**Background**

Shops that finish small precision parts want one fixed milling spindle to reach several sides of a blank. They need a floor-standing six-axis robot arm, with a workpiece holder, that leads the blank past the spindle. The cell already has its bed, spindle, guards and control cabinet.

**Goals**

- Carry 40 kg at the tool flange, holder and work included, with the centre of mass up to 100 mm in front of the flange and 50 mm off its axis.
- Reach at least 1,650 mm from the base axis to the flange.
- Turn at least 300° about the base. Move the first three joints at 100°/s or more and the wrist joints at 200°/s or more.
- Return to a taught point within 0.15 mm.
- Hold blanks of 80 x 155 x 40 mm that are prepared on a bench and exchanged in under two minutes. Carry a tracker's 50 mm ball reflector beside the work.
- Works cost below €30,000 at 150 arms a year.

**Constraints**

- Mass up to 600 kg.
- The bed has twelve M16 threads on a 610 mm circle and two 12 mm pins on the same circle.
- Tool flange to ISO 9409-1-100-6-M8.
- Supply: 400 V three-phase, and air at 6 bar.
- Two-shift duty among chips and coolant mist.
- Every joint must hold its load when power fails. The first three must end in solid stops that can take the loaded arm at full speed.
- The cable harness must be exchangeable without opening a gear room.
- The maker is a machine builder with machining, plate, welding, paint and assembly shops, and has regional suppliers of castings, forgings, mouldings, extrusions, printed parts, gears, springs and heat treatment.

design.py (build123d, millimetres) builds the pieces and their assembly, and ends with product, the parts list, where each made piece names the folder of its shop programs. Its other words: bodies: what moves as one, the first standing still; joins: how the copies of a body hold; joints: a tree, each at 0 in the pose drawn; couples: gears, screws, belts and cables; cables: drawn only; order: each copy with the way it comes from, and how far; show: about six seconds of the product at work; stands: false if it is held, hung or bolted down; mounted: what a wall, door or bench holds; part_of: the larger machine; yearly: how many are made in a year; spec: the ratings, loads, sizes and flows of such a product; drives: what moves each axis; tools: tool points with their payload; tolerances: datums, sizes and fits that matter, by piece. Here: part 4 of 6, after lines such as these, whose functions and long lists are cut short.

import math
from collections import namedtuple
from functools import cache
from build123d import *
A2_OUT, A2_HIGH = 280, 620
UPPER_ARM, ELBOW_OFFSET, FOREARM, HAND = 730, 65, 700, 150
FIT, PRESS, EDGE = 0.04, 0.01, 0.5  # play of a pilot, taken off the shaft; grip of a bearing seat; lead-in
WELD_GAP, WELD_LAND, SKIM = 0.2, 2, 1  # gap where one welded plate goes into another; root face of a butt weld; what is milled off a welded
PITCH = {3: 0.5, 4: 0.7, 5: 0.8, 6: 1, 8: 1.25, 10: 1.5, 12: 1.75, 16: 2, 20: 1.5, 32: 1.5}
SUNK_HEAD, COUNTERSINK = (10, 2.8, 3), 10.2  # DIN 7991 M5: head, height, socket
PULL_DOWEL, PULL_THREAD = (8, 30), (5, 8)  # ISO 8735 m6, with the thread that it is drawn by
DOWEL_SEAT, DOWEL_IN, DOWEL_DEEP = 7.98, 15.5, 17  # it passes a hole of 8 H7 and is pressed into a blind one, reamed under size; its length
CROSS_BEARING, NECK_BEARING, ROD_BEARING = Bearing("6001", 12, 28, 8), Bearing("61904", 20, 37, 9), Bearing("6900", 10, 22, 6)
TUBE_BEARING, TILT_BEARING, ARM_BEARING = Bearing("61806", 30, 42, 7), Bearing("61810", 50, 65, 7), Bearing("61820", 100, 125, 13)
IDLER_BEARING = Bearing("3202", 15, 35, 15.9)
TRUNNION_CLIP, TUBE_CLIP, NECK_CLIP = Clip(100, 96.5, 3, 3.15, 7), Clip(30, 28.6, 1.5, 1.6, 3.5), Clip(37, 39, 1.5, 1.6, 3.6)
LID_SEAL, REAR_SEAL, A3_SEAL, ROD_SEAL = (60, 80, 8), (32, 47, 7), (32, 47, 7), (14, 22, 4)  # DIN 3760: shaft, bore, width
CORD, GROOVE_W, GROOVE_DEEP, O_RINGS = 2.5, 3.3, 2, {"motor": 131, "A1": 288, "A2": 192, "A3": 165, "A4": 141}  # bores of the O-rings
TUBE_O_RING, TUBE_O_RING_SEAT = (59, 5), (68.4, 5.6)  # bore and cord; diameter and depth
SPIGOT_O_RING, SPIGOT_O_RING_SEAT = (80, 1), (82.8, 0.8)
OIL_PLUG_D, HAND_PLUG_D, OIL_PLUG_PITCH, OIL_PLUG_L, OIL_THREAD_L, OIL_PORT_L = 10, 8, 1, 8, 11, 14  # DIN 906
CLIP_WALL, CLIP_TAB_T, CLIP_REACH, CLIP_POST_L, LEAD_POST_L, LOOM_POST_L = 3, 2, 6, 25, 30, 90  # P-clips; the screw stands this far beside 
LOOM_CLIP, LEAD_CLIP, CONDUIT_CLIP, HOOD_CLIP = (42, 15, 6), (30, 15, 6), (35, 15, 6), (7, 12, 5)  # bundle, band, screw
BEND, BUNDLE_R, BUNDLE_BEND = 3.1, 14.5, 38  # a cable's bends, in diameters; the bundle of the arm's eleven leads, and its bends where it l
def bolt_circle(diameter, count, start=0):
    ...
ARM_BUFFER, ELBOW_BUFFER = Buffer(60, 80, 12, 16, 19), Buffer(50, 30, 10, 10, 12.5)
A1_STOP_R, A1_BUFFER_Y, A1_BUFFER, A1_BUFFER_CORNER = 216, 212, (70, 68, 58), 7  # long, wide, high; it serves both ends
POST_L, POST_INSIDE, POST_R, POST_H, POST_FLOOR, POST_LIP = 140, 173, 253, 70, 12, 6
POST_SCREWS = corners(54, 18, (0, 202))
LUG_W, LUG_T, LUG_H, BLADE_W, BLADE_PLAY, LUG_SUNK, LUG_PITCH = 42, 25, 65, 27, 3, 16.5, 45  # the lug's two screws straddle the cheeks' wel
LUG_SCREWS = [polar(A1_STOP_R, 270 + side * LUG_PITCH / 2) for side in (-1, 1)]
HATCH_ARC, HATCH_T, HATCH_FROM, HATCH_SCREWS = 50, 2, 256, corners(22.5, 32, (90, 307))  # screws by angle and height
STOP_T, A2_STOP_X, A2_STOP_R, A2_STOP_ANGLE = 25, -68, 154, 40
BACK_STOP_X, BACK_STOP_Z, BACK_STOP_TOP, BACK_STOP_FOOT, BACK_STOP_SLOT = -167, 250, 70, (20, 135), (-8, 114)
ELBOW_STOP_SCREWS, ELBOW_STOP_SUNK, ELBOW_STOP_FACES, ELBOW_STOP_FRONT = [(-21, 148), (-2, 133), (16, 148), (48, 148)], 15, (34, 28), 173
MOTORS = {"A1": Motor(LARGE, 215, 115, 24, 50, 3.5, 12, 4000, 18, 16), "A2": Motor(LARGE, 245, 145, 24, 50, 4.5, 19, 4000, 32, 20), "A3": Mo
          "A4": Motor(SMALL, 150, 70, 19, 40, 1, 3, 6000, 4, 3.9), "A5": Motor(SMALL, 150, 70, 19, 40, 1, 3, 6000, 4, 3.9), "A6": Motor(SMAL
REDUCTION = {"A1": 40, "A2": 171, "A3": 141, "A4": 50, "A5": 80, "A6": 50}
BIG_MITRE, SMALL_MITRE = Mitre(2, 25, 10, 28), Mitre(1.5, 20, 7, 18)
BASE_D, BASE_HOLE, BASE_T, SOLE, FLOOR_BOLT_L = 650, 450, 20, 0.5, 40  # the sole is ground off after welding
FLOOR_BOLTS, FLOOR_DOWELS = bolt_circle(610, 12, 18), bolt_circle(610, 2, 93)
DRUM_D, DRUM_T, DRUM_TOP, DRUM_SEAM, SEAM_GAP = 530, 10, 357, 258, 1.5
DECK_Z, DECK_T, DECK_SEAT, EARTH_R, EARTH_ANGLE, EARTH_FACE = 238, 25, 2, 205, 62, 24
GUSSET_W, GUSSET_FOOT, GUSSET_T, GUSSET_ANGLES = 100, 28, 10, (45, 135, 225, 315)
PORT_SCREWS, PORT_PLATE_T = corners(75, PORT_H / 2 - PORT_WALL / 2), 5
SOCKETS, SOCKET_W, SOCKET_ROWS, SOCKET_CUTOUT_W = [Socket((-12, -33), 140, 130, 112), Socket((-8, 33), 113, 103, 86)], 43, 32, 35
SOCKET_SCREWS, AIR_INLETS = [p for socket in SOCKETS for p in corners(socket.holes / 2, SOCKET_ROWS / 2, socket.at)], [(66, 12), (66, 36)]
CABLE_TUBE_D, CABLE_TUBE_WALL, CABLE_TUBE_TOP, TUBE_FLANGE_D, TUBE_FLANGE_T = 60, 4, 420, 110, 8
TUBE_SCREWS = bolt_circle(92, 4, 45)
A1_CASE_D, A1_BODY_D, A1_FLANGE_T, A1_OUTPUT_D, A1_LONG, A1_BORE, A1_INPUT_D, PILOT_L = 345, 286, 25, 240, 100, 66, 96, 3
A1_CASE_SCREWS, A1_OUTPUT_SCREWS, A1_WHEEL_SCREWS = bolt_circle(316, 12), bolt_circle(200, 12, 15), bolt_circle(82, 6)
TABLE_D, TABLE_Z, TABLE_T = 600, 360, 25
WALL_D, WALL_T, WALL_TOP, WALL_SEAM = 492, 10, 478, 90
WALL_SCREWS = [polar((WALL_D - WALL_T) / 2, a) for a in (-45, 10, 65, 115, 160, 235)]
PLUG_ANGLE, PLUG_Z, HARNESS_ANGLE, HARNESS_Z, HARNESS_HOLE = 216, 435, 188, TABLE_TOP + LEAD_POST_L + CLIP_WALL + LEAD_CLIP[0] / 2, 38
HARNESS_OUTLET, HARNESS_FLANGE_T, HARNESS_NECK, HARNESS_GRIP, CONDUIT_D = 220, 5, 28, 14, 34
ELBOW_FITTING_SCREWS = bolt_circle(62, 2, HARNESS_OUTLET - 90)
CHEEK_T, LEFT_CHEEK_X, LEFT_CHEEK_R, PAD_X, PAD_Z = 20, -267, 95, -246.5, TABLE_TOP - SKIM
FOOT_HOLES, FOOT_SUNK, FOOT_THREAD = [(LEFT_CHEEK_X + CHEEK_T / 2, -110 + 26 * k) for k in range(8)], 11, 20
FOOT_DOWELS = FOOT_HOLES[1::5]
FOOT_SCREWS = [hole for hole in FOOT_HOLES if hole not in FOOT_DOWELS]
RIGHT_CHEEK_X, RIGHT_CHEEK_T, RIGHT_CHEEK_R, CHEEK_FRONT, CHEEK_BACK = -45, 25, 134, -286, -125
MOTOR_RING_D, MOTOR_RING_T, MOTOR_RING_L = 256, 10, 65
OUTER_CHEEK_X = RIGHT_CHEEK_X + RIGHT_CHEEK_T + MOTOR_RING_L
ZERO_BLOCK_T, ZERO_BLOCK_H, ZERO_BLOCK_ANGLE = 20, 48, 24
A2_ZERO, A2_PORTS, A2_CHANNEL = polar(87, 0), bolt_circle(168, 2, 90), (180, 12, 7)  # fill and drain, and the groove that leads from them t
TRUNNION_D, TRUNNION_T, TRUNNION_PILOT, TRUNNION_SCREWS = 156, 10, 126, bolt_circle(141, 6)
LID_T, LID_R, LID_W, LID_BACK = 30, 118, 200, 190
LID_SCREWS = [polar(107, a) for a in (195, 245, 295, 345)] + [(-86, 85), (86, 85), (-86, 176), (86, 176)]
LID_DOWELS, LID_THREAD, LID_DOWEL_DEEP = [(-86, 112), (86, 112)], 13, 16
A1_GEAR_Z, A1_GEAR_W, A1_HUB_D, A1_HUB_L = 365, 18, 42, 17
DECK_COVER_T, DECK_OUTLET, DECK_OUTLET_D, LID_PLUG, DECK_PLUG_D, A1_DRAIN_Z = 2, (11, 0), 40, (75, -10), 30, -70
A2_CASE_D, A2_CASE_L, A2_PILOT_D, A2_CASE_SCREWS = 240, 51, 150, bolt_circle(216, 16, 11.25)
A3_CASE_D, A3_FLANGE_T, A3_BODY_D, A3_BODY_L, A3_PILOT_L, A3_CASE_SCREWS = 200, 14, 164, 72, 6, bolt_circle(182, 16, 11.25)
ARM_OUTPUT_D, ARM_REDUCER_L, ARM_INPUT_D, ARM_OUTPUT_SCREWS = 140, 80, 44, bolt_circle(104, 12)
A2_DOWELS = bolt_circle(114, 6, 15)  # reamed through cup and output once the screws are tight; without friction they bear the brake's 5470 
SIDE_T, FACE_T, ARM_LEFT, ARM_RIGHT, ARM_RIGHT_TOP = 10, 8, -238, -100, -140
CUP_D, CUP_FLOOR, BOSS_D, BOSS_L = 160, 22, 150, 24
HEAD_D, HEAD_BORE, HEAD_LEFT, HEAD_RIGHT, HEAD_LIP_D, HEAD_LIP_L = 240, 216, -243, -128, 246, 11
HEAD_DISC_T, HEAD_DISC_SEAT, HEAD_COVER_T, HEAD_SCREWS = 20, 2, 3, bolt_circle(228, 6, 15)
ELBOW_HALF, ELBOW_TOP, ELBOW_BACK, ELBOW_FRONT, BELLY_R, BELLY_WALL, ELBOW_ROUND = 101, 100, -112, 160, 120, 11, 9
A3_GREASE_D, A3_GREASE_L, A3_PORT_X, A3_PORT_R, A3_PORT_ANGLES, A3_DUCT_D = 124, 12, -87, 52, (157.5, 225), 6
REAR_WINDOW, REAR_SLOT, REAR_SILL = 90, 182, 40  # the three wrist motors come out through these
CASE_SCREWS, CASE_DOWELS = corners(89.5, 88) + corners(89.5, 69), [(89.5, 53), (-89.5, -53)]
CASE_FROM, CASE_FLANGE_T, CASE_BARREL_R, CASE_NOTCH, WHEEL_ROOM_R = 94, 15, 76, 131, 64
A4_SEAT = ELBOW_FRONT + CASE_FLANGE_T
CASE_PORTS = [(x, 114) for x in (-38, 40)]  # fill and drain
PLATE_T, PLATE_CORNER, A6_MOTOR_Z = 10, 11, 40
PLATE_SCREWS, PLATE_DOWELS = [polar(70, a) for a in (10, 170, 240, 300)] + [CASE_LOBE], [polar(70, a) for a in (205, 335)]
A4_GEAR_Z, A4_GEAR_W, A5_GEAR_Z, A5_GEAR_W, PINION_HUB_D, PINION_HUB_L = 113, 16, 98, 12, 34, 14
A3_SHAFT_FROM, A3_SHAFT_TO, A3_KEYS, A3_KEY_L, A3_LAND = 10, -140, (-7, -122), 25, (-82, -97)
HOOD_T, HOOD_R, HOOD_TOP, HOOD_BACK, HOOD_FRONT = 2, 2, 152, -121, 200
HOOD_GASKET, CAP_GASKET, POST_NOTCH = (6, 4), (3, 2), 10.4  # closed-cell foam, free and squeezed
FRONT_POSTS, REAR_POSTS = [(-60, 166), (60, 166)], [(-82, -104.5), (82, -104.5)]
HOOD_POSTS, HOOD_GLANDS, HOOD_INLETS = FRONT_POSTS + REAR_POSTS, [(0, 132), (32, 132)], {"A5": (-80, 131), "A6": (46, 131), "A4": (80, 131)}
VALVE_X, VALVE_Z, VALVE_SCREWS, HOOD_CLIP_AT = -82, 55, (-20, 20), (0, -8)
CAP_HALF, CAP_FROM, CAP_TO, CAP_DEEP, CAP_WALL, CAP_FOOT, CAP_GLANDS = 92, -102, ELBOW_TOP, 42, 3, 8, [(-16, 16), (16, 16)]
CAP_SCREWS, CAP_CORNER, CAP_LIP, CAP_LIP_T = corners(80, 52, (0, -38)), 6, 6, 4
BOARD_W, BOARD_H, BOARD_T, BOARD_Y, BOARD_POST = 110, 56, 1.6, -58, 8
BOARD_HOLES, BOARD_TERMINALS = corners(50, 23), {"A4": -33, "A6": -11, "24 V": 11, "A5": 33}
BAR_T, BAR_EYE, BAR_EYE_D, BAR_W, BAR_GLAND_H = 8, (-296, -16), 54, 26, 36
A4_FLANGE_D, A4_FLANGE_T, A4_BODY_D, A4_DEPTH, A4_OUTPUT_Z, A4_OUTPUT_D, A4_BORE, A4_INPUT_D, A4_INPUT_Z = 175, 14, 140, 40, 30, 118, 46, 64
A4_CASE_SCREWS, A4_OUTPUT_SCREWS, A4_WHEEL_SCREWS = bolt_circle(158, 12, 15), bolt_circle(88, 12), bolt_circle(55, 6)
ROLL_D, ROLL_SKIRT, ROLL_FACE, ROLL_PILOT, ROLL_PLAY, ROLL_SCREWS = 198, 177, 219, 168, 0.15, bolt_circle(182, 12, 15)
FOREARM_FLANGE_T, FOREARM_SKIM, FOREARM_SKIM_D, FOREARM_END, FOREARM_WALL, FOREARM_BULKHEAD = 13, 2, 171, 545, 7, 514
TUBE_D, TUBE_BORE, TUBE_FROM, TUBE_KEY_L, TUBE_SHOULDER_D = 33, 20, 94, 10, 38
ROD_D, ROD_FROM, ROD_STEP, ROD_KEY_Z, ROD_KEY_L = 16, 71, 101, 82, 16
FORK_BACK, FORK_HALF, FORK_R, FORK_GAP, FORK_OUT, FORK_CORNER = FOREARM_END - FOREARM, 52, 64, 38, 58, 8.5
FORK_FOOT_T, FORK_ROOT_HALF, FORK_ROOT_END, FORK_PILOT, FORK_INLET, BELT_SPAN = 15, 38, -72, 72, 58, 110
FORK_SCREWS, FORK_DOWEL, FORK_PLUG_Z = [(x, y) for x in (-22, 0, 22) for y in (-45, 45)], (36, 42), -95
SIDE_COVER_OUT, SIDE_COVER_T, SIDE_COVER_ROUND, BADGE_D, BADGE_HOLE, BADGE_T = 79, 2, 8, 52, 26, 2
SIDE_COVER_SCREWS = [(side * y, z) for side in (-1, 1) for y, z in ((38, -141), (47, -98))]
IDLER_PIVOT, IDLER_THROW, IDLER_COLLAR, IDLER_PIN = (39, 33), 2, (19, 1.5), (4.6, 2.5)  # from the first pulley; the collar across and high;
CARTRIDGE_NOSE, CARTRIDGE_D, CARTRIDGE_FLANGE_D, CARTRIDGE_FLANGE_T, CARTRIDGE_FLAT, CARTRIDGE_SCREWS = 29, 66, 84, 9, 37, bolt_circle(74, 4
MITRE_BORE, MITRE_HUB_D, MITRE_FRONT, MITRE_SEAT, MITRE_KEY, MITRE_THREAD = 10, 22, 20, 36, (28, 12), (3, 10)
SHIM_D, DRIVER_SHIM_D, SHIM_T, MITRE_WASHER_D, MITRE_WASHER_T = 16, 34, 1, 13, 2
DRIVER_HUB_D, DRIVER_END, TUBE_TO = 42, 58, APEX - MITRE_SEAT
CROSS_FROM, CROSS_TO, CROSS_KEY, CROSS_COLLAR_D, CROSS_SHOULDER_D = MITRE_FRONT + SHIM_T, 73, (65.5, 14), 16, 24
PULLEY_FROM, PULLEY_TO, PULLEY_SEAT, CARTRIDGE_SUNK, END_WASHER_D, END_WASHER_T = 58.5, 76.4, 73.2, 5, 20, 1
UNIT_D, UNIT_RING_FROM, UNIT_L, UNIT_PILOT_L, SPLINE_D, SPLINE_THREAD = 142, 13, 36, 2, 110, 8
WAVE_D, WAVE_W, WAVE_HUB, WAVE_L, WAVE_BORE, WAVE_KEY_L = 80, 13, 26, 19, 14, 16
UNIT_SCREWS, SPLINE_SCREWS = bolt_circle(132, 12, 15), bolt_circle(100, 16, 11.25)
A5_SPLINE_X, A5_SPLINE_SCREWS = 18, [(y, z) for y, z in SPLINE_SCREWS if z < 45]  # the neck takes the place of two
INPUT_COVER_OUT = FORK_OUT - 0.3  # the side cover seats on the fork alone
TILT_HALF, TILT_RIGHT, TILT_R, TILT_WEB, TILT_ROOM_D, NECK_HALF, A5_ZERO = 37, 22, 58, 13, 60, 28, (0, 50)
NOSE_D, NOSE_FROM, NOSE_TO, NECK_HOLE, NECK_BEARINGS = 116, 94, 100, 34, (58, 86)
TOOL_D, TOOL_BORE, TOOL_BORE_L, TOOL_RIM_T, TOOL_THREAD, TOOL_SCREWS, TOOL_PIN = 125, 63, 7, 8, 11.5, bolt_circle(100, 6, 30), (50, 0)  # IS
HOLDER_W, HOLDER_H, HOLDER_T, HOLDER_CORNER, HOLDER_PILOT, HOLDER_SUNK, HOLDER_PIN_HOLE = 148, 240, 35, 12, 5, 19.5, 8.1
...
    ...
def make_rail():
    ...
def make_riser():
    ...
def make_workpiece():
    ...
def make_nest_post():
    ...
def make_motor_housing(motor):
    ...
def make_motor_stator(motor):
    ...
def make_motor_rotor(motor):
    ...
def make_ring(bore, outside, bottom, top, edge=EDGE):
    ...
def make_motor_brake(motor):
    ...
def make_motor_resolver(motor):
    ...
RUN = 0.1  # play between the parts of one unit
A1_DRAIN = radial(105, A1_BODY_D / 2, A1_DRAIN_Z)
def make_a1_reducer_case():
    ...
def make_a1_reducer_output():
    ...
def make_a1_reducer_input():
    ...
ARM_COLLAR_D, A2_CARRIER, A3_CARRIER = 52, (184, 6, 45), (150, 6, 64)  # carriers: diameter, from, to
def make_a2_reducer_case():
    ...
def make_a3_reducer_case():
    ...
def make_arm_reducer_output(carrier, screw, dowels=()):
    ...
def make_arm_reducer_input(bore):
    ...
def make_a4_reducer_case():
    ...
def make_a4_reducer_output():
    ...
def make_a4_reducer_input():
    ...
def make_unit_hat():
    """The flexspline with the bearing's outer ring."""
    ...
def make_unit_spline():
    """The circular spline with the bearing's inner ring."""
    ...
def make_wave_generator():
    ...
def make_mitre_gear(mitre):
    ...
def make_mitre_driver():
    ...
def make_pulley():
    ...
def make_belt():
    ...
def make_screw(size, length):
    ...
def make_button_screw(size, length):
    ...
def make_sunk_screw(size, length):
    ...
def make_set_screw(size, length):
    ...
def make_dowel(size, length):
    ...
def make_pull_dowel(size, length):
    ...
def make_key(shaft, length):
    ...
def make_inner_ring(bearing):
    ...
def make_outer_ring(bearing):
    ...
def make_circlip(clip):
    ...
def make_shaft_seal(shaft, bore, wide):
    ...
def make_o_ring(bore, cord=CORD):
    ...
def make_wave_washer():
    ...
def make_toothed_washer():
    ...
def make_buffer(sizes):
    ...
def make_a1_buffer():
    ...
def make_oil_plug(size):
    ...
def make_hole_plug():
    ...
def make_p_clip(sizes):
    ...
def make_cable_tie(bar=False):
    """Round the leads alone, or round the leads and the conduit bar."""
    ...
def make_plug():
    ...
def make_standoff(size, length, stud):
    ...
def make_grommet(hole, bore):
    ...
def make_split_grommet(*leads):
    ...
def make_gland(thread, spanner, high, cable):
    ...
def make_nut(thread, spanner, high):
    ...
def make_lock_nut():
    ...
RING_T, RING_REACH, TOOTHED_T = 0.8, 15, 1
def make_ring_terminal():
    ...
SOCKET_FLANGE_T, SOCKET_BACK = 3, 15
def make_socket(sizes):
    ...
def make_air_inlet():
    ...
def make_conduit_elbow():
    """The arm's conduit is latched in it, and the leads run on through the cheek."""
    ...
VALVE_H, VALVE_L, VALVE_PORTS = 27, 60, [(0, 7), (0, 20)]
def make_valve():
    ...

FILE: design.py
def make_nest():
    wide, high, deep = NEST
    with BuildPart() as nest:
        Box(wide, deep, high, align=UP)
        chamfer(edges().filter_by(Axis.Z), 3)
        screw_holes(level(high), [(x, 0) for x in NEST_SCREWS], 4, high, sunk=NEST_SUNK)
        drill(level(high), [(0, 0)], 6, 12)
    return nest.part


def make_reflector():
    middle = REFLECTOR_D / 2 + 1
    with BuildPart() as reflector:
        turned((0, -9), (6, -9), (6, 0), (32, 0), (32, 8), (0, 8))
        with Locations((0, 0, middle)):
            Sphere(REFLECTOR_D / 2)
        with Locations(Location(Plane.XZ.offset(REFLECTOR_D / 2)) * Pos(0, middle)):  # the mouth of the corner cube
            Cone(0, 17, 22, align=DOWN, mode=Mode.SUBTRACT)
    return reflector.part


# ---------------------------------------------------------------- screws and pins, by what they hold
Fixing = namedtuple("Fixing", "kind size length body places")
KINDS = {"Screw": ("ISO4762", make_screw), "Button screw": ("ISO7380", make_button_screw), "Countersunk screw": ("DIN7991", make_sunk_screw),
         "Set screw": ("ISO4026", make_set_screw), "Dowel": ("ISO2338", make_dowel), "Pull dowel": ("ISO8735", make_pull_dowel)}
# Cap screws are class 12.9 and hold by their preload; the short ones in the drives are set with thread lock, which also seals them.
# Torques in N m, into steel and (into or on aluminium): M3 1.2, M4 4.5 (2.5), M5 9 (5.5), M6 15 (9), M8 37 (22), M10 73 (45), M12 128 (78), M16 318
SET_SCREW_L, LOCKED = 6, ("M3x10", "M4x10", "M4x16", "M4x20", "M5x6", "M5x12", "M6x12", "M6x16", "M16x30")
PULLEYS, SMALL_MITRES = [*CROSSES, A5_PULLEY], [A6_DRIVER, A6_CROSS, A6_CENTRE, NECK]
CROSS_BODIES = ["A5 cross", "A6 cross", "A6 centre"]
MITRES, GENERATORS = [*CROSSES, A6_DRIVER, NECK], [A5_PULLEY * level(A5_SPLINE_X), NECK * level(NOSE_TO)]
MITRE_BODIES, MITRE_ENDS = [*CROSS_BODIES, "A6 rod", "A6 neck"], [gear * level(MITRE_FRONT) * FLIP for gear in MITRES]
GENERATOR_ENDS = [GENERATORS[0] * FLIP, GENERATORS[1] * level(WAVE_L)]
SIDE_COVERS = [WRIST * rightward(FORK_OUT), WRIST * leftward(-FORK_OUT) * Rot(0, 0, 180)]
HOOD, BAR = ELBOW * upward(ELBOW_TOP), ELBOW * level(A4_SEAT)


def motor_screws(axis, body, length):
    frame = MOTORS[axis].frame
    return Fixing("Screw", frame.screw, length, body, spread(MOTOR_AT[axis] * level(-frame.flange), bolt_circle(frame.pcd, 4, 45), FLIP))


def set_screws(body, place, shaft, heights):
    return Fixing("Set screw", 5, SET_SCREW_L, body, [place * set_screw_place(shaft / 2 + SET_SCREW_L, z) for z in heights])


FIXINGS = {
    "connector plate": Fixing("Button screw", 5, 12, "base", spread(PORT_PLATE * level(PORT_PLATE_T), PORT_SCREWS)),
    "sockets": Fixing("Button screw", 4, 8, "base", spread(PORT_PLATE * level(PORT_PLATE_T + SOCKET_FLANGE_T), SOCKET_SCREWS)),
    "cable tube": Fixing("Screw", 6, 20, "base", spread(level(DECK_Z - TUBE_FLANGE_T), TUBE_SCREWS, FLIP)),
    "earth": Fixing("Screw", 6, 20, "base", [EARTH * level(TOOTHED_T + RING_T)]),
    "stop post": Fixing("Screw", 12, 45, "base", spread(level(DECK_Z), POST_SCREWS, FLIP)),
    **{f"hatch {n}": Fixing("Button screw", 5, 10, "base", hatch_screw_places(HATCH_T)[2 * n - 2 : 2 * n]) for n in (1, 2)},
    "stop lug": Fixing("Screw", 16, 30, "carousel", spread(level(TABLE_Z - LUG_T + LUG_SUNK), LUG_SCREWS, FLIP)),
    "left cheek": Fixing("Screw", 10, 30, "carousel", spread(level(TABLE_Z + FOOT_SUNK), FOOT_SCREWS, FLIP)),
    "cheek dowels": Fixing("Pull dowel", *PULL_DOWEL, "carousel", spread(level(PAD_Z + DOWEL_IN), FOOT_DOWELS, FLIP)),
    **{f"{body} clip": Fixing("Button screw", 6, 12, body, [foot * level(CLIP_TAB_T) for foot in feet]) for body, feet in (("base", [LOOM_FOOT]), ("carousel", [HARNESS_FOOT]), ("upper arm", CONDUIT_FEET))},
    "hood clip": Fixing("Button screw", 5, 12, "elbow", [HOOD_FOOT * level(-HOOD_T) * FLIP]),
    "elbow stop": Fixing("Screw", 12, 65, "elbow", spread(ELBOW * ELBOW_STOP * level(ELBOW_STOP_SUNK), ELBOW_STOP_SCREWS, FLIP)),
    "A1 output": Fixing("Screw", 12, 40, "base", spread(level(DECK_Z), A1_OUTPUT_SCREWS, FLIP)),
    "A1 case": Fixing("Screw", 12, 45, "carousel", spread(A1_UNIT * level(-A1_FLANGE_T), A1_CASE_SCREWS, FLIP)),
    "A1 wheel": Fixing("Screw", 6, 20, "A1 input", spread(level(A1_GEAR_Z + A1_GEAR_W - 7), A1_WHEEL_SCREWS)),
    "lid dowels": Fixing("Dowel", 8, 40, "carousel", spread(LID * level(1 - LID_DOWEL_DEEP), LID_DOWELS)),
    "gear lid": Fixing("Screw", 8, 40, "carousel", spread(LID * level(LID_T), LID_SCREWS)),
    "deck cover": Fixing("Button screw", 5, 10, "carousel", spread(level(WALL_TOP + DECK_COVER_T), WALL_SCREWS)),
    "A1 pinion": set_screws("A1 rotor", A1_PINION, MOTORS["A1"].shaft, [A1_GEAR_W + A1_HUB_L / 2]),
    "A1 motor": motor_screws("A1", "carousel", 30),
    "conduit elbow": Fixing("Screw", 5, 16, "carousel", spread(HARNESS_PORT * level(HARNESS_FLANGE_T), ELBOW_FITTING_SCREWS)),
    "A2 output": Fixing("Screw", 12, 40, "upper arm", spread(A2_OUTPUT * level(ARM_REDUCER_L + CUP_FLOOR), ARM_OUTPUT_SCREWS)),
    "A2 dowels": Fixing("Pull dowel", *PULL_DOWEL, "upper arm", spread(A2_OUTPUT * level(ARM_REDUCER_L - DOWEL_IN), A2_DOWELS)),
    "A2 case": Fixing("Screw", 10, 40, "carousel", spread(A2_UNIT * level(SKIM - RIGHT_CHEEK_T), A2_CASE_SCREWS, FLIP)),
    "trunnion": Fixing("Screw", 6, 16, "carousel", spread(TRUNNION * level(6 - TRUNNION_T), TRUNNION_SCREWS, FLIP)),
    "A2 motor": motor_screws("A2", "carousel", 25),
    "cover back": Fixing("Button screw", 5, 10, "upper arm", [ARM * place for place in cover_screw_places()[:3]]),
    "cover front": Fixing("Button screw", 5, 10, "upper arm", [ARM * place for place in cover_screw_places()[3:]]),
    "A3 output": Fixing("Screw", 10, 35, "upper arm", spread(HEAD_DISC * level(HEAD_DISC_T), ARM_OUTPUT_SCREWS)),
    "head cover": Fixing("Button screw", 6, 12, "upper arm", spread(HEAD_COVER * level(HEAD_COVER_T), HEAD_SCREWS)),
    "A3 case": Fixing("Screw", 8, 30, "elbow", spread(A3_UNIT * level(A3_FLANGE_T), A3_CASE_SCREWS)),
    "A3 coupling": set_screws("A3 rotor", A3_SLEEVE, MOTORS["A3"].shaft, A3_SET_SCREWS),
    "A3 motor": motor_screws("A3", "elbow", 30),
    "case dowels": Fixing("Pull dowel", *PULL_DOWEL, "elbow", spread(ELBOW * level(ELBOW_FRONT - DOWEL_IN), CASE_DOWELS)),
    "gear case": Fixing("Screw", 10, 35, "elbow", spread(BAR, [p for p in CASE_SCREWS if p not in BAR_SCREWS])),
    "conduit bar": Fixing("Screw", 10, 40, "elbow", spread(BAR * level(BAR_T), BAR_SCREWS)),
    "A4 wheel": Fixing("Screw", 4, 16, "A4 input", spread(ELBOW * level(A4_GEAR_Z + 4.5), A4_WHEEL_SCREWS, FLIP)),
    "A4 case": Fixing("Screw", 6, 25, "elbow", spread(A4_UNIT * level(A4_FLANGE_T), A4_CASE_SCREWS)),
    "A4 output": Fixing("Screw", 6, 20, "forearm", spread(FORE * level(ROLL_FACE + PILOT_L - 6.5), A4_OUTPUT_SCREWS)),
    "forearm": Fixing("Screw", 6, 25, "forearm", spread(FORE * level(ROLL_FACE + FOREARM_FLANGE_T - FOREARM_SKIM), ROLL_SCREWS)),
    "plate dowels": Fixing("Dowel", 5, 16, "elbow", spread(ELBOW * level(CASE_FROM + 8), PLATE_DOWELS, FLIP)),
    "motor plate": Fixing("Screw", 5, 16, "elbow", spread(ELBOW * level(CASE_FROM - PLATE_T + 5), PLATE_SCREWS, FLIP)),
    **{f"{axis} motor": motor_screws(axis, "elbow", 16) for axis in ("A4", "A5", "A6")},
    "A4 pinion": set_screws("A4 rotor", A4_PINION, MOTORS["A4"].shaft, [A5_GEAR_W + PINION_HUB_L / 2]),
    "A5 pinion": set_screws("A5 rotor", A5_PINION, MOTORS["A5"].shaft, [A5_GEAR_W + PINION_HUB_L / 2]),
    "A6 coupling": set_screws("A6 rod", A6_SLEEVE, MOTORS["A6"].shaft, A6_SET_SCREWS),
    "mitre driver": set_screws("A5 tube", A5_DRIVER, TUBE_BEARING.bore, [DRIVER_END - 8]),
    "hood": Fixing("Button screw", 5, 10, "elbow", spread(ELBOW * upward(HOOD_TOP), [(x, -z) for x, z in HOOD_POSTS])),
    "valve": Fixing("Screw", 3, 35, "elbow", spread(VALVE * level(VALVE_H), [(0, y) for y in VALVE_SCREWS])),
    "board": Fixing("Button screw", 3, 6, "elbow", spread(BOARD * level(BOARD_T), BOARD_HOLES)),
    "rear cap": Fixing("Screw", 5, 16, "elbow", spread(REAR * level(CAP_FOOT), CAP_SCREWS)),
    "fork dowel": Fixing("Dowel", 5, 16, "forearm", spread(FORE * level(FOREARM_END - 8), [FORK_DOWEL])),
    "fork": Fixing("Screw", 8, 35, "forearm", spread(WRIST * level(FORK_BACK + FORK_FOOT_T), FORK_SCREWS)),
    "fork mounts": Fixing("Button screw", 5, 10, "forearm", [WRIST * place for place in FORK_MOUNT_PLACES]),
    "A5 case": Fixing("Countersunk screw", 5, 35, "forearm", spread(WRIST * rightward(INPUT_COVER_OUT - (COUNTERSINK - 5) / 2 + SUNK_HEAD[1]), UNIT_SCREWS)),
    "A5 output": Fixing("Screw", 5, 20, "hand", spread(A5_OUTPUT * level(-TILT_WEB), A5_SPLINE_SCREWS, FLIP)),
    **{f"{body} generator": Fixing("Button screw", 4, 10, body, [end * level(END_WASHER_T)]) for body, end in zip(("A5 input", "A6 neck"), GENERATOR_ENDS)},
    **{f"{body} cartridge": Fixing("Screw", 4, 10, "forearm", spread(cross * level(FORK_OUT - CARTRIDGE_SUNK), CARTRIDGE_SCREWS)) for body, cross in zip(CROSS_BODIES, CROSSES)},
    **{f"{body} pulley": Fixing("Button screw", 4, 10, body, [pulley * level(PULLEY_SEAT + END_WASHER_T)]) for body, pulley in zip([*CROSS_BODIES, "A5 input"], PULLEYS)},
    **{f"{body} gear": Fixing("Button screw", MITRE_THREAD[0], 10, body, [end * level(MITRE_WASHER_T)]) for body, end in zip(MITRE_BODIES, MITRE_ENDS)},
    **{f"{side} idler": Fixing("Screw", 4, 20, "forearm", [pivot * level(IDLER_TOP - IDLER_SUNK)]) for side, pivot in zip(("right", "left"), IDLER_PIVOTS)},
    **{f"{side} cover": Fixing("Screw", 5, 25, "forearm", spread(place * level(SIDE_COVER_OUT - FORK_OUT - 6), SIDE_COVER_SCREWS)) for side, place in zip(("right", "left"), SIDE_COVERS)},
    "A6 case": Fixing("Screw", 5, 12, "hand", spread(TILT * level(NOSE_FROM), SPLINE_SCREWS, FLIP)),
    "A6 output": Fixing("Screw", 5, 30, "flange", spread(A6_OUTPUT * level(UNIT_RING_FROM), UNIT_SCREWS, FLIP)),
    "tool dowel": Fixing("Dowel", 8, 20, "flange", spread(HOLDER * level(-9), [TOOL_PIN])),
    "holder": Fixing("Screw", 8, 25, "flange", spread(HOLDER * level(HOLDER_T - HOLDER_SUNK), TOOL_SCREWS)),
    "pallet dowels": Fixing("Dowel", 8, 20, "flange", spread(RISER * level(DOWEL_PROUD - 20), PALLET_DOWELS)),
    "work dowels": Fixing("Dowel", 8, 20, "flange", spread(RISER * level(RISER_T + DOWEL_PROUD - 20), WORK_DOWELS)),
    "rails": Fixing("Screw", 10, 25, "flange", spread(RISER, [(RAIL_SCREW_X, y) for y in RAIL_Y])),
    "riser": Fixing("Screw", 6, 16, "flange", spread(HOLDER * level(RAIL_Z + 6.5), WORK_SCREWS, FLIP)),
    "workpiece": Fixing("Screw", 8, 35, "flange", spread(RISER * level(10), WORK_STUDS, FLIP)),
    "nest": Fixing("Screw", 4, 40, "flange", spread(NEST_FOOT * level(NEST_POST[1] + NEST[1] - NEST_SUNK), [(x, 0) for x in NEST_SCREWS])),
}


def size_name(fixing):
    return f"{'' if 'dowel' in fixing.kind.lower() else 'M'}{fixing.size}x{fixing.length}"


def fixing_name(fixing):
    return f"{fixing.kind} {size_name(fixing)}{' with thread lock' * (size_name(fixing) in LOCKED)}"


def fixings(name):
    """Every copy of one screw or pin."""
    sets = [fixing for fixing in FIXINGS.values() if fixing_name(fixing) == name]
    shape = KINDS[sets[0].kind][1](sets[0].size, sets[0].length)
    return [place * shape for fixing in sets for place in fixing.places]


def course(start, *steps):
    """The places along a bundle, after each straight length or each bend of (radius, angle, toward)."""
    places = [start]
    for step in steps:
        if isinstance(step, tuple):
            radius, angle, toward = step
            centre = Rot(0, 0, toward) * Pos(radius, 0)
            places.append(places[-1] * centre * Rot(0, angle, 0) * centre.inverse())
        else:
            places.append(places[-1] * level(step))
    return places


def steered(start, radius, *way):
    """The places along a bundle that runs from the start through the corners of its way: at the ends and in the middle of each bend."""
    places = [start]
    for corner, after in zip(way, way[1:]):
        ahead, onward = [Plane(places[-1]).to_local_coords(Vector(point)) for point in (corner, after)]
        angle, toward = (onward - ahead).get_angle(Vector(0, 0, 1)), math.degrees(math.atan2(onward.Y, onward.X))
        straight = ahead.Z - radius * math.tan(math.radians(angle / 2))
        places += course(places[-1], straight, *[(radius, angle / 2, toward)] * 2)[1 if straight > 3 else 2 :]
    return [*places, places[-1] * level((Vector(way[-1]) - places[-1].position).length)]


def copies(piece, places):
    return [place * piece for place in places]


A4_WHEEL, A5_WHEEL = ELBOW * level(A4_GEAR_Z), TUBE * level(A5_GEAR_Z)
CROSS_BEARINGS = [cross * level(z) for cross in PULLEYS for z in (FORK_GAP, FORK_OUT - CROSS_BEARING.wide)]
TUBE_BEARINGS = [TUBE * level(z) for z in (TUBE_BEARING_Z, A4_GEAR_Z)]
BUFFERS = [FRONT_STOP * Pos(A2_STOP_X, A2_STOP_R) * FLIP, back_stop()]
OIL_PLUGS = [A1_UNIT * A1_DRAIN * level(-EDGE), *spread(MOTOR_AT["A2"] * FLIP, A2_PORTS), *[ELBOW * port * level(-EDGE) for port in A3_PORTS], *spread(ELBOW * level(ELBOW_FRONT), CASE_PORTS),
             WRIST * FORK_DRAIN]
HAND_PLUGS = [port * level(-EDGE) for port in (TILT * TILT_PORT, TOOL * TOOL_PORT)]
PLUGS = [LID * Pos(*LID_PLUG, LID_T), radial(PLUG_ANGLE, WALL_D / 2, PLUG_Z), WRIST * upward(FORK_ROOT_HALF, 0, FORK_PLUG_Z)]
GROMMETS = {axis: ELBOW * Pos(*inlet, HOOD_FRONT) * Rot(0, 0, 90 * (axis == "A6")) for axis, inlet in HOOD_INLETS.items()}
GLANDS = spread(ELBOW * level(HOOD_BACK), HOOD_GLANDS, FLIP) + spread(ELBOW * level(ELBOW_BACK - CAP_DEEP), CAP_GLANDS, FLIP)
BAR_GLAND, SEATED = BAR * Pos(*BAR_EYE) * FLIP, GROOVE_DEEP - CORD / 2
DRESS_SAG = math.degrees(math.acos((BUNDLE_BEND + BUNDLE_R) / (2 * BUNDLE_BEND)))
DRESS = course(BAR * Pos(*BAR_EYE, BAR_T), (BUNDLE_BEND, 90, 0), (BUNDLE_BEND, DRESS_SAG, 0), (BUNDLE_BEND, DRESS_SAG, 180), 30, (BUNDLE_BEND, 90, 90), (42, 55, 180), (42, 55, 0), (BUNDLE_BEND, 45, 270), 6)
TIES = [DRESS[k] * level(-3) for k in (4, -1)]
LID_SEAL_AT, REAR_SEAL_AT = LID * level(LID_T) * FLIP, FORE * level(ROLL_FACE + PILOT_L) * FLIP

FRONT_POST_L, REAR_POST_L = [HOOD_TOP - HOOD_T - foot for foot in (ELBOW_TOP, REAR_SILL)]
IDLER_BEARINGS = [idler * level(IDLER_COLLAR[1]) for idler in IDLERS]
WRIST_MOTORS, WRIST_ROTORS = [[at[axis] for axis in ("A4", "A5")] for at in (MOTOR_AT, ROTOR_AT)]

if __name__ == "__main__":
    assembly = Compound(children=[
        WORLD * make_base_flange(),  # Base flange-1
        WORLD * make_drum(),  # Drum-1
        *copies(make_gusset(), [Rot(0, 0, a) * Pos(DRUM_D / 2 - DRUM_T - 0.1, 0, BASE_T) * Rot(90, 0, 0) for a in GUSSET_ANGLES]),  # Gusset
        level(DECK_Z) * make_deck(),  # Deck-1
        level(DECK_Z + DECK_T) * make_stop_post(),  # Stop post-1
        Pos(0, A1_BUFFER_Y, DECK_Z + DECK_T + POST_FLOOR) * make_a1_buffer(),  # A1 buffer-1
        WORLD * make_stop_hatch(),  # Stop hatch-1
        PORT * make_connector_frame(),  # Connector frame-1
        PORT_PLATE * make_connector_plate(),  # Connector plate-1
        PORT_PLATE * Pos(*SOCKETS[0].at, PORT_PLATE_T) * make_socket(SOCKETS[0]),  # Power socket-1
        PORT_PLATE * Pos(*SOCKETS[1].at, PORT_PLATE_T) * make_socket(SOCKETS[1]),  # Signal socket-1
        EARTH * make_toothed_washer(),  # Earth washer-1
        EARTH * level(TOOTHED_T) * make_ring_terminal(),  # Earth terminal-1
        LOOM_FOOT * level(-LOOM_POST_L) * make_standoff(6, LOOM_POST_L, 10),  # Loom post-1
        LOOM_FOOT * make_p_clip(LOOM_CLIP),  # Loom clip-1
        WORLD * make_tube_liner(),  # Tube liner-1
        *copies(make_air_inlet(), spread(PORT_PLATE * level(PORT_PLATE_T), AIR_INLETS)),  # Air inlet
        *copies(make_nut(12, 18, 6), spread(PORT_PLATE, AIR_INLETS, FLIP)),  # Inlet nut
        WORLD * make_cable_tube(),  # Cable tube-1
        level(DECK_Z - TUBE_FLANGE_T) * make_cable_tube_flange(),  # Cable tube flange-1
        A1_UNIT * level(TUBE_O_RING_SEAT[1] / 2 - A1_LONG) * make_o_ring(*TUBE_O_RING),  # Tube O-ring-1
        *copies(make_screw(16, FLOOR_BOLT_L), spread(level(BASE_T), FLOOR_BOLTS)),  # Floor bolt

        A1_UNIT * make_a1_reducer_case(),  # A1 reducer case-1
        A1_UNIT * make_a1_reducer_output(),  # A1 reducer output-1
        A1_UNIT * make_a1_reducer_input(),  # A1 reducer input-1
        A1_UNIT * level(-SEATED) * make_o_ring(O_RINGS["A1"]),  # A1 O-ring-1
        level(A1_GEAR_Z) * make_a1_wheel(),  # A1 wheel-1
        A1_PINION * make_a1_pinion(),  # A1 pinion-1
        MOTOR_AT["A1"] * make_motor_housing(MOTORS["A1"]),  # A1 motor housing-1
        MOTOR_AT["A1"] * make_motor_stator(MOTORS["A1"]),  # A1 motor stator-1
        MOTOR_AT["A1"] * make_motor_brake(MOTORS["A1"]),  # A1 motor brake-1
        MOTOR_AT["A1"] * make_motor_resolver(MOTORS["A1"]),  # A1 motor resolver-1
        ROTOR_AT["A1"] * make_motor_rotor(MOTORS["A1"]),  # A1 motor rotor-1
        *copies(make_o_ring(O_RINGS["motor"]), [MOTOR_AT[axis] * level(-SEATED) for axis in ("A1", "A2", "A3")]),  # Motor O-ring

        level(TABLE_Z) * make_turntable(),  # Turntable-1
        WORLD * make_ring_wall(),  # Ring wall-1
        rightward(LEFT_CHEEK_X) * make_left_cheek(),  # Left cheek-1
        rightward(RIGHT_CHEEK_X) * make_right_cheek(),  # Right cheek-1
        rightward(RIGHT_CHEEK_X + RIGHT_CHEEK_T, -A2_OUT, A2_HIGH) * Rot(0, 0, -90) * make_motor_ring(),  # Motor ring-1
        Pos(RIGHT_CHEEK_X + RIGHT_CHEEK_T, CHEEK_BACK) * Rot(90, 0, 0) * make_heel_plate(),  # Heel plate-1
        rightward(OUTER_CHEEK_X) * make_outer_cheek(),  # Outer cheek-1
        Pos(RIGHT_CHEEK_X + RIGHT_CHEEK_T, -A2_OUT, A2_HIGH) * Rot(90 + ZERO_BLOCK_ANGLE, 0, 0) * Pos(0, MOTOR_RING_D / 2) * make_zero_block(),  # Zero block-1
        level(TABLE_Z) * make_stop_lug(),  # Stop lug-1
        FRONT_STOP * make_stop_block(),  # Stop block-1
        rightward(BACK_STOP_X) * make_back_stop(),  # Back stop-1
        LID * make_gear_lid(),  # Gear lid-1
        LID_SEAL_AT * make_shaft_seal(*LID_SEAL),  # A1 shaft seal-1
        level(WALL_TOP) * make_deck_cover(),  # Deck cover-1
        Pos(*DECK_OUTLET, WALL_TOP + DECK_COVER_T) * make_grommet(DECK_OUTLET_D, 32),  # Deck grommet-1
        Pos(*LID_PLUG, WALL_TOP + DECK_COVER_T) * make_hole_plug(),  # Deck plug-1
        HARNESS_PORT * make_conduit_elbow(),  # Conduit elbow-1
        HARNESS_FOOT * level(-LEAD_POST_L) * make_standoff(6, LEAD_POST_L, 10),  # Lead post-1
        HARNESS_FOOT * make_p_clip(LEAD_CLIP),  # Lead clip-1
        *copies(make_standoff(6, CLIP_POST_L, 10), [foot * level(-CLIP_POST_L) for foot in CONDUIT_FEET]),  # Clip post
        *copies(make_p_clip(CONDUIT_CLIP), CONDUIT_FEET),  # Harness clip
        *copies(make_buffer(ARM_BUFFER), BUFFERS),  # Buffer
        *copies(make_oil_plug(OIL_PLUG_D), OIL_PLUGS),  # Oil plug
        *copies(make_oil_plug(HAND_PLUG_D), HAND_PLUGS),  # Hand plug
        *copies(make_plug(), PLUGS),  # Screw plug

        A2_UNIT * make_a2_reducer_case(),  # A2 reducer case-1
        A2_OUTPUT * make_arm_reducer_output(A2_CARRIER, 12, A2_DOWELS),  # A2 reducer output-1
        A2_UNIT * make_arm_reducer_input(MOTORS["A2"].shaft),  # A2 reducer input-1
        A2_UNIT * level(SEATED) * make_o_ring(O_RINGS["A2"]),  # A2 O-ring-1
        MOTOR_AT["A2"] * make_motor_housing(MOTORS["A2"]),  # A2 motor housing-1
        MOTOR_AT["A2"] * make_motor_stator(MOTORS["A2"]),  # A2 motor stator-1
        MOTOR_AT["A2"] * make_motor_brake(MOTORS["A2"]),  # A2 motor brake-1
        MOTOR_AT["A2"] * make_motor_resolver(MOTORS["A2"]),  # A2 motor resolver-1
        ROTOR_AT["A2"] * make_motor_rotor(MOTORS["A2"]),  # A2 motor rotor-1
        TRUNNION * make_trunnion(),  # Trunnion-1
        TRUNNION * level(ARM_BEARING_Z) * make_inner_ring(ARM_BEARING),  # Arm bearing inner ring-1
        TRUNNION * level(ARM_BEARING_Z) * make_outer_ring(ARM_BEARING),  # Arm bearing outer ring-1
        TRUNNION * level(ARM_BEARING_Z + ARM_BEARING.wide) * make_circlip(TRUNNION_CLIP),  # Trunnion circlip-1

        ARM * rightward(ARM_LEFT) * make_left_plate(),  # Left plate-1
        ARM * make_right_plate(),  # Right plate-1
        *copies(make_face_plate(), [ARM * face_place(side) for side in (1, -1)]),  # Face plate
        ARM * rightward(ARM_LEFT + SIDE_T) * make_hub_wrapper(),  # Hub wrapper-1
        ARM * leftward(ARM_RIGHT) * make_hub_cup(),  # Hub cup-1
        ARM * rightward(ARM_LEFT) * make_bearing_boss(),  # Bearing boss-1
        ARM * Rot(STOP_BAR_ANGLE, 0, 0) * make_stop_bar(),  # Stop bar-1
        ARM * rightward(ARM_RIGHT_TOP) * make_elbow_striker(),  # Elbow striker-1
        ARM * rightward(HEAD_LEFT, 0, UPPER_ARM) * make_head_ring(),  # Head ring-1
        HEAD_DISC * make_head_disc(),  # Head disc-1
        HEAD_COVER * make_head_cover(),  # Head cover-1
        ARM * make_cable_cover(),  # Cable cover-1

        A3_UNIT * make_a3_reducer_case(),  # A3 reducer case-1
        A3_OUTPUT * make_arm_reducer_output(A3_CARRIER, 10),  # A3 reducer output-1
        A3_UNIT * make_arm_reducer_input(MOTORS["A3"].shaft),  # A3 reducer input-1
        A3_UNIT * level(SEATED) * make_o_ring(O_RINGS["A3"]),  # A3 O-ring-1
        MOTOR_AT["A3"] * make_motor_housing(MOTORS["A3"]),  # A3 motor housing-1
        MOTOR_AT["A3"] * make_motor_stator(MOTORS["A3"]),  # A3 motor stator-1
        MOTOR_AT["A3"] * make_motor_brake(MOTORS["A3"]),  # A3 motor brake-1
        MOTOR_AT["A3"] * make_motor_resolver(MOTORS["A3"]),  # A3 motor resolver-1
        ROTOR_AT["A3"] * make_motor_rotor(MOTORS["A3"]),  # A3 motor rotor-1
        A3_SLEEVE * make_a3_coupling(),  # A3 coupling-1
        A3_SHAFT * make_a3_shaft(),  # A3 shaft-1
        A3_UNIT * level(-A3_GREASE_L - A3_SEAL[2]) * make_shaft_seal(*A3_SEAL),  # A3 shaft seal-1
        *copies(make_key(MOTORS["A3"].shaft, A3_KEY_L), [A3_SHAFT * key_place(MOTORS["A3"].shaft, -x) for x in A3_KEYS]),  # A3 key

        ELBOW * make_elbow_housing(),  # Elbow housing-1
        ELBOW * ELBOW_STOP * make_elbow_stop(),  # Elbow stop-1
        *copies(make_buffer(ELBOW_BUFFER), [ELBOW * foot for foot in elbow_stops()]),  # Elbow buffer
        ELBOW * make_gear_case(),  # Gear case-1
        ELBOW * level(CASE_FROM - PLATE_T) * make_motor_plate(),  # Motor plate-1
        *copies(make_motor_housing(MOTORS["A4"]), WRIST_MOTORS),  # Wrist motor housing
        *copies(make_motor_stator(MOTORS["A4"]), WRIST_MOTORS),  # Wrist motor stator
        *copies(make_motor_brake(MOTORS["A4"]), WRIST_MOTORS),  # Wrist motor brake
        *copies(make_motor_resolver(MOTORS["A4"]), WRIST_MOTORS),  # Wrist motor resolver
        *copies(make_motor_rotor(MOTORS["A4"]), WRIST_ROTORS),  # Wrist motor rotor
        MOTOR_AT["A6"] * make_motor_housing(MOTORS["A6"]),  # A6 motor housing-1
        MOTOR_AT["A6"] * make_motor_stator(MOTORS["A6"]),  # A6 motor stator-1
        MOTOR_AT["A6"] * make_motor_brake(MOTORS["A6"]),  # A6 motor brake-1
        MOTOR_AT["A6"] * make_motor_resolver(MOTORS["A6"]),  # A6 motor resolver-1
        ROTOR_AT["A6"] * make_motor_rotor(MOTORS["A6"]),  # A6 motor rotor-1
        *copies(make_o_ring(*SPIGOT_O_RING), [MOTOR_AT[axis] * level(SPIGOT_O_RING_SEAT[1] / 2) for axis in ("A4", "A5", "A6")]),  # Spigot O-ring
        *copies(make_wrist_pinion(), [A4_PINION, A5_PINION]),  # Wrist pinion
        A4_WHEEL * make_a4_wheel(),  # A4 wheel-1
        A5_WHEEL * make_a5_wheel(),  # A5 wheel-1
        A6_SLEEVE * make_a6_coupling(),  # A6 coupling-1
        *copies(make_standoff(5, FRONT_POST_L, 8), [ELBOW * upward(ELBOW_TOP, x, z) for x, z in FRONT_POSTS]),  # Front hood post
        *copies(make_standoff(5, REAR_POST_L, 8), [ELBOW * upward(REAR_SILL, x, z) for x, z in REAR_POSTS]),  # Rear hood post
        HOOD * make_hood(),  # Hood-1
        HOOD * level(HOOD_GASKET[1]) * make_hood_frame(),  # Hood frame-1
        HOOD * level(HOOD_GASKET[1] - HOOD_GASKET[0]) * make_hood_gasket(),  # Hood gasket-1
        *copies(make_split_grommet(7, 5), [GROMMETS["A4"], GROMMETS["A5"]]),  # Hood grommet
        GROMMETS["A6"] * make_split_grommet(7, 7),  # A6 grommet-1
        VALVE * make_valve(),  # Valve-1
        HOOD_FOOT * make_p_clip(HOOD_CLIP),  # Hood clip-1
        HOOD_FOOT * level(CLIP_TAB_T) * make_nut(5, 8, 4.7),  # Hood nut-1
        *copies(make_lock_nut(), spread(VALVE * level(-HOOD_T), [(0, y) for y in VALVE_SCREWS], FLIP)),  # Valve nut
        *copies(make_standoff(3, BOARD_POST, 6), spread(BOARD * level(-BOARD_POST), BOARD_HOLES)),  # Board post
        BOARD * make_brake_board(),  # Brake board-1
        REAR * make_rear_cap(),  # Rear cap-1
        REAR * level(CAP_GASKET[1] - CAP_GASKET[0]) * make_cap_gasket(),  # Cap gasket-1
        *copies(make_gland(20, 24, 26, 7), GLANDS),  # Cable gland
        *copies(make_nut(20, 24, 4), [gland * level(-wall) * FLIP for gland, wall in zip(GLANDS, (HOOD_T, HOOD_T, CAP_WALL, CAP_WALL))]),  # Gland nut
        BAR * make_conduit_bar(),  # Conduit bar-1
        BAR_GLAND * make_gland(32, 44, BAR_GLAND_H, CONDUIT_D),  # Conduit gland-1
        TIES[0] * make_cable_tie(bar=True),  # Bar tie-1
        TIES[1] * make_cable_tie(),  # Cable tie-1

        A4_UNIT * make_a4_reducer_case(),  # A4 reducer case-1
        A4_OUTPUT * make_a4_reducer_output(),  # A4 reducer output-1
        A4_UNIT * make_a4_reducer_input(),  # A4 reducer input-1
        A4_UNIT * level(SEATED) * make_o_ring(O_RINGS["A4"]),  # A4 O-ring-1
        FORE * make_roll_flange(),  # Roll flange-1
        REAR_SEAL_AT * make_shaft_seal(*REAR_SEAL),  # A4 shaft seal-1
        FORE * make_forearm(),  # Forearm-1
        TUBE * make_wrist_tube(),  # Wrist tube-1
        *copies(make_inner_ring(TUBE_BEARING), TUBE_BEARINGS),  # Tube bearing inner ring
        *copies(make_outer_ring(TUBE_BEARING), TUBE_BEARINGS),  # Tube bearing outer ring
        A4_WHEEL * level(TUBE_BEARING.wide) * make_wave_washer(),  # Wave washer-1
        TUBE * level(TUBE_FROM + ROD_SEAL[2]) * FLIP * make_shaft_seal(*ROD_SEAL),  # Rod seal-1
        *copies(make_key(TUBE_BEARING.bore, TUBE_KEY_L), [TUBE * key_place(TUBE_BEARING.bore, z) for z in TUBE_KEYS]),  # Tube key
        A5_WHEEL * level(-TUBE_CLIP.thick) * make_circlip(TUBE_CLIP),  # Tube circlip-1
        A5_DRIVER * make_mitre_driver(),  # Mitre driver-1
        A5_DRIVER * make_ring(TUBE_BEARING.bore + RUN, DRIVER_SHIM_D, DRIVER_END - SHIM_T, DRIVER_END, 0),  # Driver shim-1
        ROD * make_wrist_rod(),  # Wrist rod-1
        ROD * key_place(MOTORS["A6"].shaft, ROD_KEY_Z) * make_key(MOTORS["A6"].shaft, ROD_KEY_L),  # Rod key-1
        ROD * level(TUBE_TO - ROD_BEARING.wide) * make_inner_ring(ROD_BEARING),  # Rod bearing inner ring-1
        ROD * level(TUBE_TO - ROD_BEARING.wide) * make_outer_ring(ROD_BEARING),  # Rod bearing outer ring-1

        WRIST * make_wrist_fork(),  # Wrist fork-1
        *copies(make_side_cover(), SIDE_COVERS),  # Side cover
        *copies(make_cartridge(), CROSSES),  # Cartridge
        *copies(make_cross_shaft(), CROSSES),  # Cross shaft
        *copies(make_inner_ring(CROSS_BEARING), CROSS_BEARINGS),  # Cross bearing inner ring
        *copies(make_outer_ring(CROSS_BEARING), CROSS_BEARINGS),  # Cross bearing outer ring
        *copies(make_ring(12.1, 16, FORK_GAP + CROSS_BEARING.wide, FORK_OUT - CROSS_BEARING.wide, 0.2), PULLEYS),  # Cross spacer
        A5_CROSS * make_mitre_gear(BIG_MITRE),  # Large mitre gear-1
        *copies(make_mitre_gear(SMALL_MITRE), SMALL_MITRES),  # Small mitre gear
        *copies(make_ring(MITRE_BORE + RUN, SHIM_D, MITRE_SEAT - SHIM_T, MITRE_SEAT, 0), MITRES),  # Mitre shim
        *copies(make_key(MITRE_BORE, MITRE_KEY[1]), [gear * key_place(MITRE_BORE, MITRE_KEY[0]) for gear in MITRES]),  # Mitre key
        *copies(make_ring(3.2, MITRE_WASHER_D, 0, MITRE_WASHER_T, 0), MITRE_ENDS),  # Mitre washer
        *copies(make_key(CROSS_BEARING.bore, CROSS_KEY[1]), [pulley * key_place(CROSS_BEARING.bore, CROSS_KEY[0]) for pulley in PULLEYS]),  # Small key
        *copies(make_key(WAVE_BORE, WAVE_KEY_L), [generator * key_place(WAVE_BORE, WAVE_KEY_Z) for generator in GENERATORS]),  # Generator key
        *copies(make_ring(4.3, END_WASHER_D, 0, END_WASHER_T, 0), GENERATOR_ENDS),  # Generator washer
        *copies(make_pulley(), PULLEYS),  # Pulley
        *copies(make_ring(4.3, END_WASHER_D, 0, END_WASHER_T, 0), [pulley * level(PULLEY_SEAT) for pulley in PULLEYS]),  # Pulley washer
        *copies(make_belt(), [cross * level((PULLEY_FROM + PULLEY_TO) / 2) for cross in (A5_CROSS, A6_CROSS)]),  # Belt
        *copies(make_belt_eccentric(), IDLERS),  # Belt eccentric
        *copies(make_inner_ring(IDLER_BEARING), IDLER_BEARINGS),  # Idler bearing inner ring
        *copies(make_outer_ring(IDLER_BEARING), IDLER_BEARINGS),  # Idler bearing outer ring
        A5_UNIT * make_unit_hat(),  # A5 reducer case-1
        A5_OUTPUT * make_unit_spline(),  # A5 reducer output-1
        GENERATORS[0] * make_wave_generator(),  # A5 reducer input-1
        WRIST * rightward(0) * make_input_cover(),  # Input cover-1
        A5_PULLEY * make_input_shaft(),  # Input shaft-1
        A6_CENTRE * level(TILT_HALF - TILT_BEARING.wide) * make_inner_ring(TILT_BEARING),  # Tilt bearing inner ring-1
        A6_CENTRE * level(TILT_HALF - TILT_BEARING.wide) * make_outer_ring(TILT_BEARING),  # Tilt bearing outer ring-1
        TILT * make_tilt_body(),  # Tilt body-1
        NECK * make_neck_shaft(),  # Neck shaft-1
        *copies(make_inner_ring(NECK_BEARING), [NECK * level(z) for z in NECK_BEARINGS]),  # Neck bearing inner ring
        *copies(make_outer_ring(NECK_BEARING), [NECK * level(z) for z in NECK_BEARINGS]),  # Neck bearing outer ring
        TILT * level(NECK_BEARINGS[1] + NECK_BEARING.wide) * make_circlip(NECK_CLIP),  # Neck circlip-1
        A6_UNIT * make_unit_spline(),  # A6 reducer case-1
        A6_OUTPUT * make_unit_hat(),  # A6 reducer output-1
        GENERATORS[1] * make_wave_generator(),  # A6 reducer input-1
        TOOL * make_tool_flange(),  # Tool flange-1

        HOLDER * make_holder_plate(),  # Holder plate-1

        *copies(make_ring(10, INSERT_D, -INSERT_L, 0), [HOLDER * Pos(RAIL_SCREW_X, y, RAIL_Z - EDGE) for y in RAIL_Y]),  # Thread insert
        *copies(make_rail(), [HOLDER * Pos(0, y, RAIL_Z) for y in RAIL_Y]),  # Rail
        RISER * make_riser(),  # Riser-1
        RISER * level(RISER_T) * make_workpiece(),  # Workpiece-1
        NEST_FOOT * make_nest_post(),  # Nest post-1
        NEST_FOOT * level(NEST_POST[1]) * make_nest(),  # Reflector nest-1
        NEST_FOOT * level(NEST_POST[1] + NEST[1]) * make_reflector(),  # Reflector-1

        *fixings("Screw M3x35"),  # Screw M3x35
        *fixings("Screw M4x10 with thread lock"),  # Screw M4x10 with thread lock
        *fixings("Screw M4x16 with thread lock"),  # Screw M4x16 with thread lock
        *fixings("Screw M4x20 with thread lock"),  # Screw M4x20 with thread lock
        *fixings("Screw M4x40"),  # Screw M4x40
        *fixings("Screw M5x12 with thread lock"),  # Screw M5x12 with thread lock
        *fixings("Screw M5x16"),  # Screw M5x16
        *fixings("Screw M5x20"),  # Screw M5x20
        *fixings("Screw M5x25"),  # Screw M5x25
        *fixings("Screw M5x30"),  # Screw M5x30
        *fixings("Screw M6x16 with thread lock"),  # Screw M6x16 with thread lock
        *fixings("Screw M6x20"),  # Screw M6x20
        *fixings("Screw M6x25"),  # Screw M6x25
        *fixings("Screw M8x25"),  # Screw M8x25
        *fixings("Screw M8x30"),  # Screw M8x30
        *fixings("Screw M8x35"),  # Screw M8x35
        *fixings("Screw M8x40"),  # Screw M8x40
        *fixings("Screw M10x25"),  # Screw M10x25
        *fixings("Screw M10x30"),  # Screw M10x30
        *fixings("Screw M10x35"),  # Screw M10x35
        *fixings("Screw M10x40"),  # Screw M10x40
        *fixings("Screw M12x40"),  # Screw M12x40
        *fixings("Screw M12x45"),  # Screw M12x45
        *fixings("Screw M12x65"),  # Screw M12x65
        *fixings("Screw M16x30 with thread lock"),  # Screw M16x30 with thread lock
        *fixings("Countersunk screw M5x35"),  # Countersunk screw M5x35
        *fixings("Button screw M3x6"),  # Button screw M3x6
        *fixings("Button screw M3x10 with thread lock"),  # Button screw M3x10 with thread lock
        *fixings("Button screw M4x8"),  # Button screw M4x8
        *fixings("Button screw M4x10 with thread lock"),  # Button screw M4x10 with thread lock
        *fixings("Button screw M5x10"),  # Button screw M5x10
        *fixings("Button screw M5x12 with thread lock"),  # Button screw M5x12 with thread lock
        *fixings("Button screw M6x12 with thread lock"),  # Button screw M6x12 with thread lock
        *fixings("Set screw M5x6 with thread lock"),  # Set screw M5x6 with thread lock
        *fixings("Dowel 5x16"),  # Dowel 5x16
        *fixings("Dowel 8x20"),  # Dowel 8x20
        *fixings("Dowel 8x40"),  # Dowel 8x40
        *fixings("Pull dowel 8x30"),  # Pull dowel 8x30
    ])
    assembly.locate(BED)


# ---------------------------------------------------------------- the product
def each(piece, *numbers):
    return [f"{piece}-{n}" for n in numbers]


def one(*pieces):
    return [f"{piece}-1" for piece in pieces]


def fixed(purpose):
    """The copies of the screws or pins that hold one thing."""
    fixing, before = FIXINGS[purpose], list(FIXINGS.values())[: list(FIXINGS).index(purpose)]
    first = 1 + sum(len(other.places) for other in before if fixing_name(other) == fixing_name(fixing))
    return each(fixing_name(fixing), *range(first, first + len(fixing.places)))


def spot(place):
    return [round(v, 3) for v in (BED * place).position]


def heading(place):
    return [round(v, 6) for v in Plane(place).z_dir]


RED, BRIGHT, STEEL = "#d0201d paint", "aluminium", "bright steel"
S355, ALLOY, CASTING, GEAR_STEEL, SHAFT_STEEL = "structural steel S355", "aluminium 6061-T6", "aluminium A356", "case-hardening steel 16MnCr5", "alloy steel 42CrMo4"
MADE = {
    (S355, RED): ["Base flange", "Drum", "Gusset", "Deck", "Stop post", "Connector frame", "Turntable", "Ring wall", "Left cheek", "Right cheek", "Motor ring", "Outer cheek", "Heel plate", "Zero block",
                  "Left plate", "Right plate", "Face plate", "Hub wrapper", "Hub cup", "Bearing boss", "Head ring", "Head disc", "Conduit bar", "Stop block", "Back stop", "Stop bar", "Elbow striker", "Elbow stop"],
    (SHAFT_STEEL, RED): ["Stop lug"],
    ("steel DC01", RED): ["Connector plate", "Deck cover", "Head cover", "Cable cover", "Stop hatch"],
    ("steel DC01", "#44474d paint"): ["Hood", "Hood frame"],
    (S355, "zinc steel"): ["Cable tube", "Cable tube flange", "Rail"],
    (CASTING, RED): ["Elbow housing", "Forearm"],
    (ALLOY, RED): ["Gear case", "Roll flange"],
    (ALLOY, BRIGHT): ["Gear lid", "Motor plate", "Wrist fork", "Side cover", "Cartridge", "Tilt body", "Holder plate", "Riser", "Workpiece", "Nest post"],
    (GEAR_STEEL, STEEL): ["A1 wheel", "A1 pinion", "A4 wheel", "A5 wheel", "Wrist pinion"],
    (SHAFT_STEEL, STEEL): ["A3 shaft", "Wrist tube", "Wrist rod", "Cross shaft", "Neck shaft", "Input shaft", "Tool flange"],
    ("steel C45", STEEL): ["A3 coupling", "A6 coupling", "Belt eccentric"],
    ("steel C45", "zinc steel"): ["Input cover"],
    ("acetal (POM)", "black plastic"): ["Tube liner"],
    ("steel C45", "blackened steel"): ["Trunnion"],
    ("PA12", "black plastic"): ["Rear cap"],
    ("FR4", "green plastic"): ["Brake board"],
    ("foam", "black rubber"): ["Hood gasket", "Cap gasket"],  # closed-cell NBR, self-adhesive
}


def bought(name, material, finish, grams, threads=(), **more):
    return {"bought": name, "material": material, "finish": finish, "grams": grams, **({"threads": list(threads)} if threads else {}), **more}


def thread(male, size, start, end, at=(0, 0), pitch=0):
    return {"male": male, "d": size, "pitch": pitch or PITCH[size], "from": [*at, start], "to": [*at, end]}


def tapped(points, size, start, end):
    return [thread(False, size, start, end, point) for point in points]


MOTOR_PARTS = {"housing": ("aluminium", "black paint", 0.22), "stator": ("electrical steel and copper", "copper", 0.43), "brake": ("steel", "grey steel", 0.11),
               "resolver": ("electrical steel", "brass", 0.02), "rotor": ("steel and magnets", STEEL, 0.22)}


def motor_pieces(title, motor):
    tight = "" if title == "A3" else "oil-tight shaft end (FKM lip), "  # only the shaft of axis 3 ends in a dry room
    name = f"AC servo motor {motor.frame.square} frame, 400 V, {motor.kw} kW, {motor.torque} N m at rest, up to {motor.rpm} rpm, with {tight}24 V brake of {motor.brake} N m, resolver and PTC thermal protector"
    return {f"{title} motor {part}": bought(name, material, finish, round(1000 * motor.kg * share)) for part, (material, finish, share) in MOTOR_PARTS.items()}


def reducer_pieces(axis, name, grams, threads, finish="grey steel"):
    return {f"{axis} reducer {part}": bought(f"{name}, {REDUCTION[axis]} to 1", "alloy steel", look, mass, holes)
            for part, look, mass, holes in zip(("case", "output", "input"), (finish, STEEL, STEEL), grams, threads)}
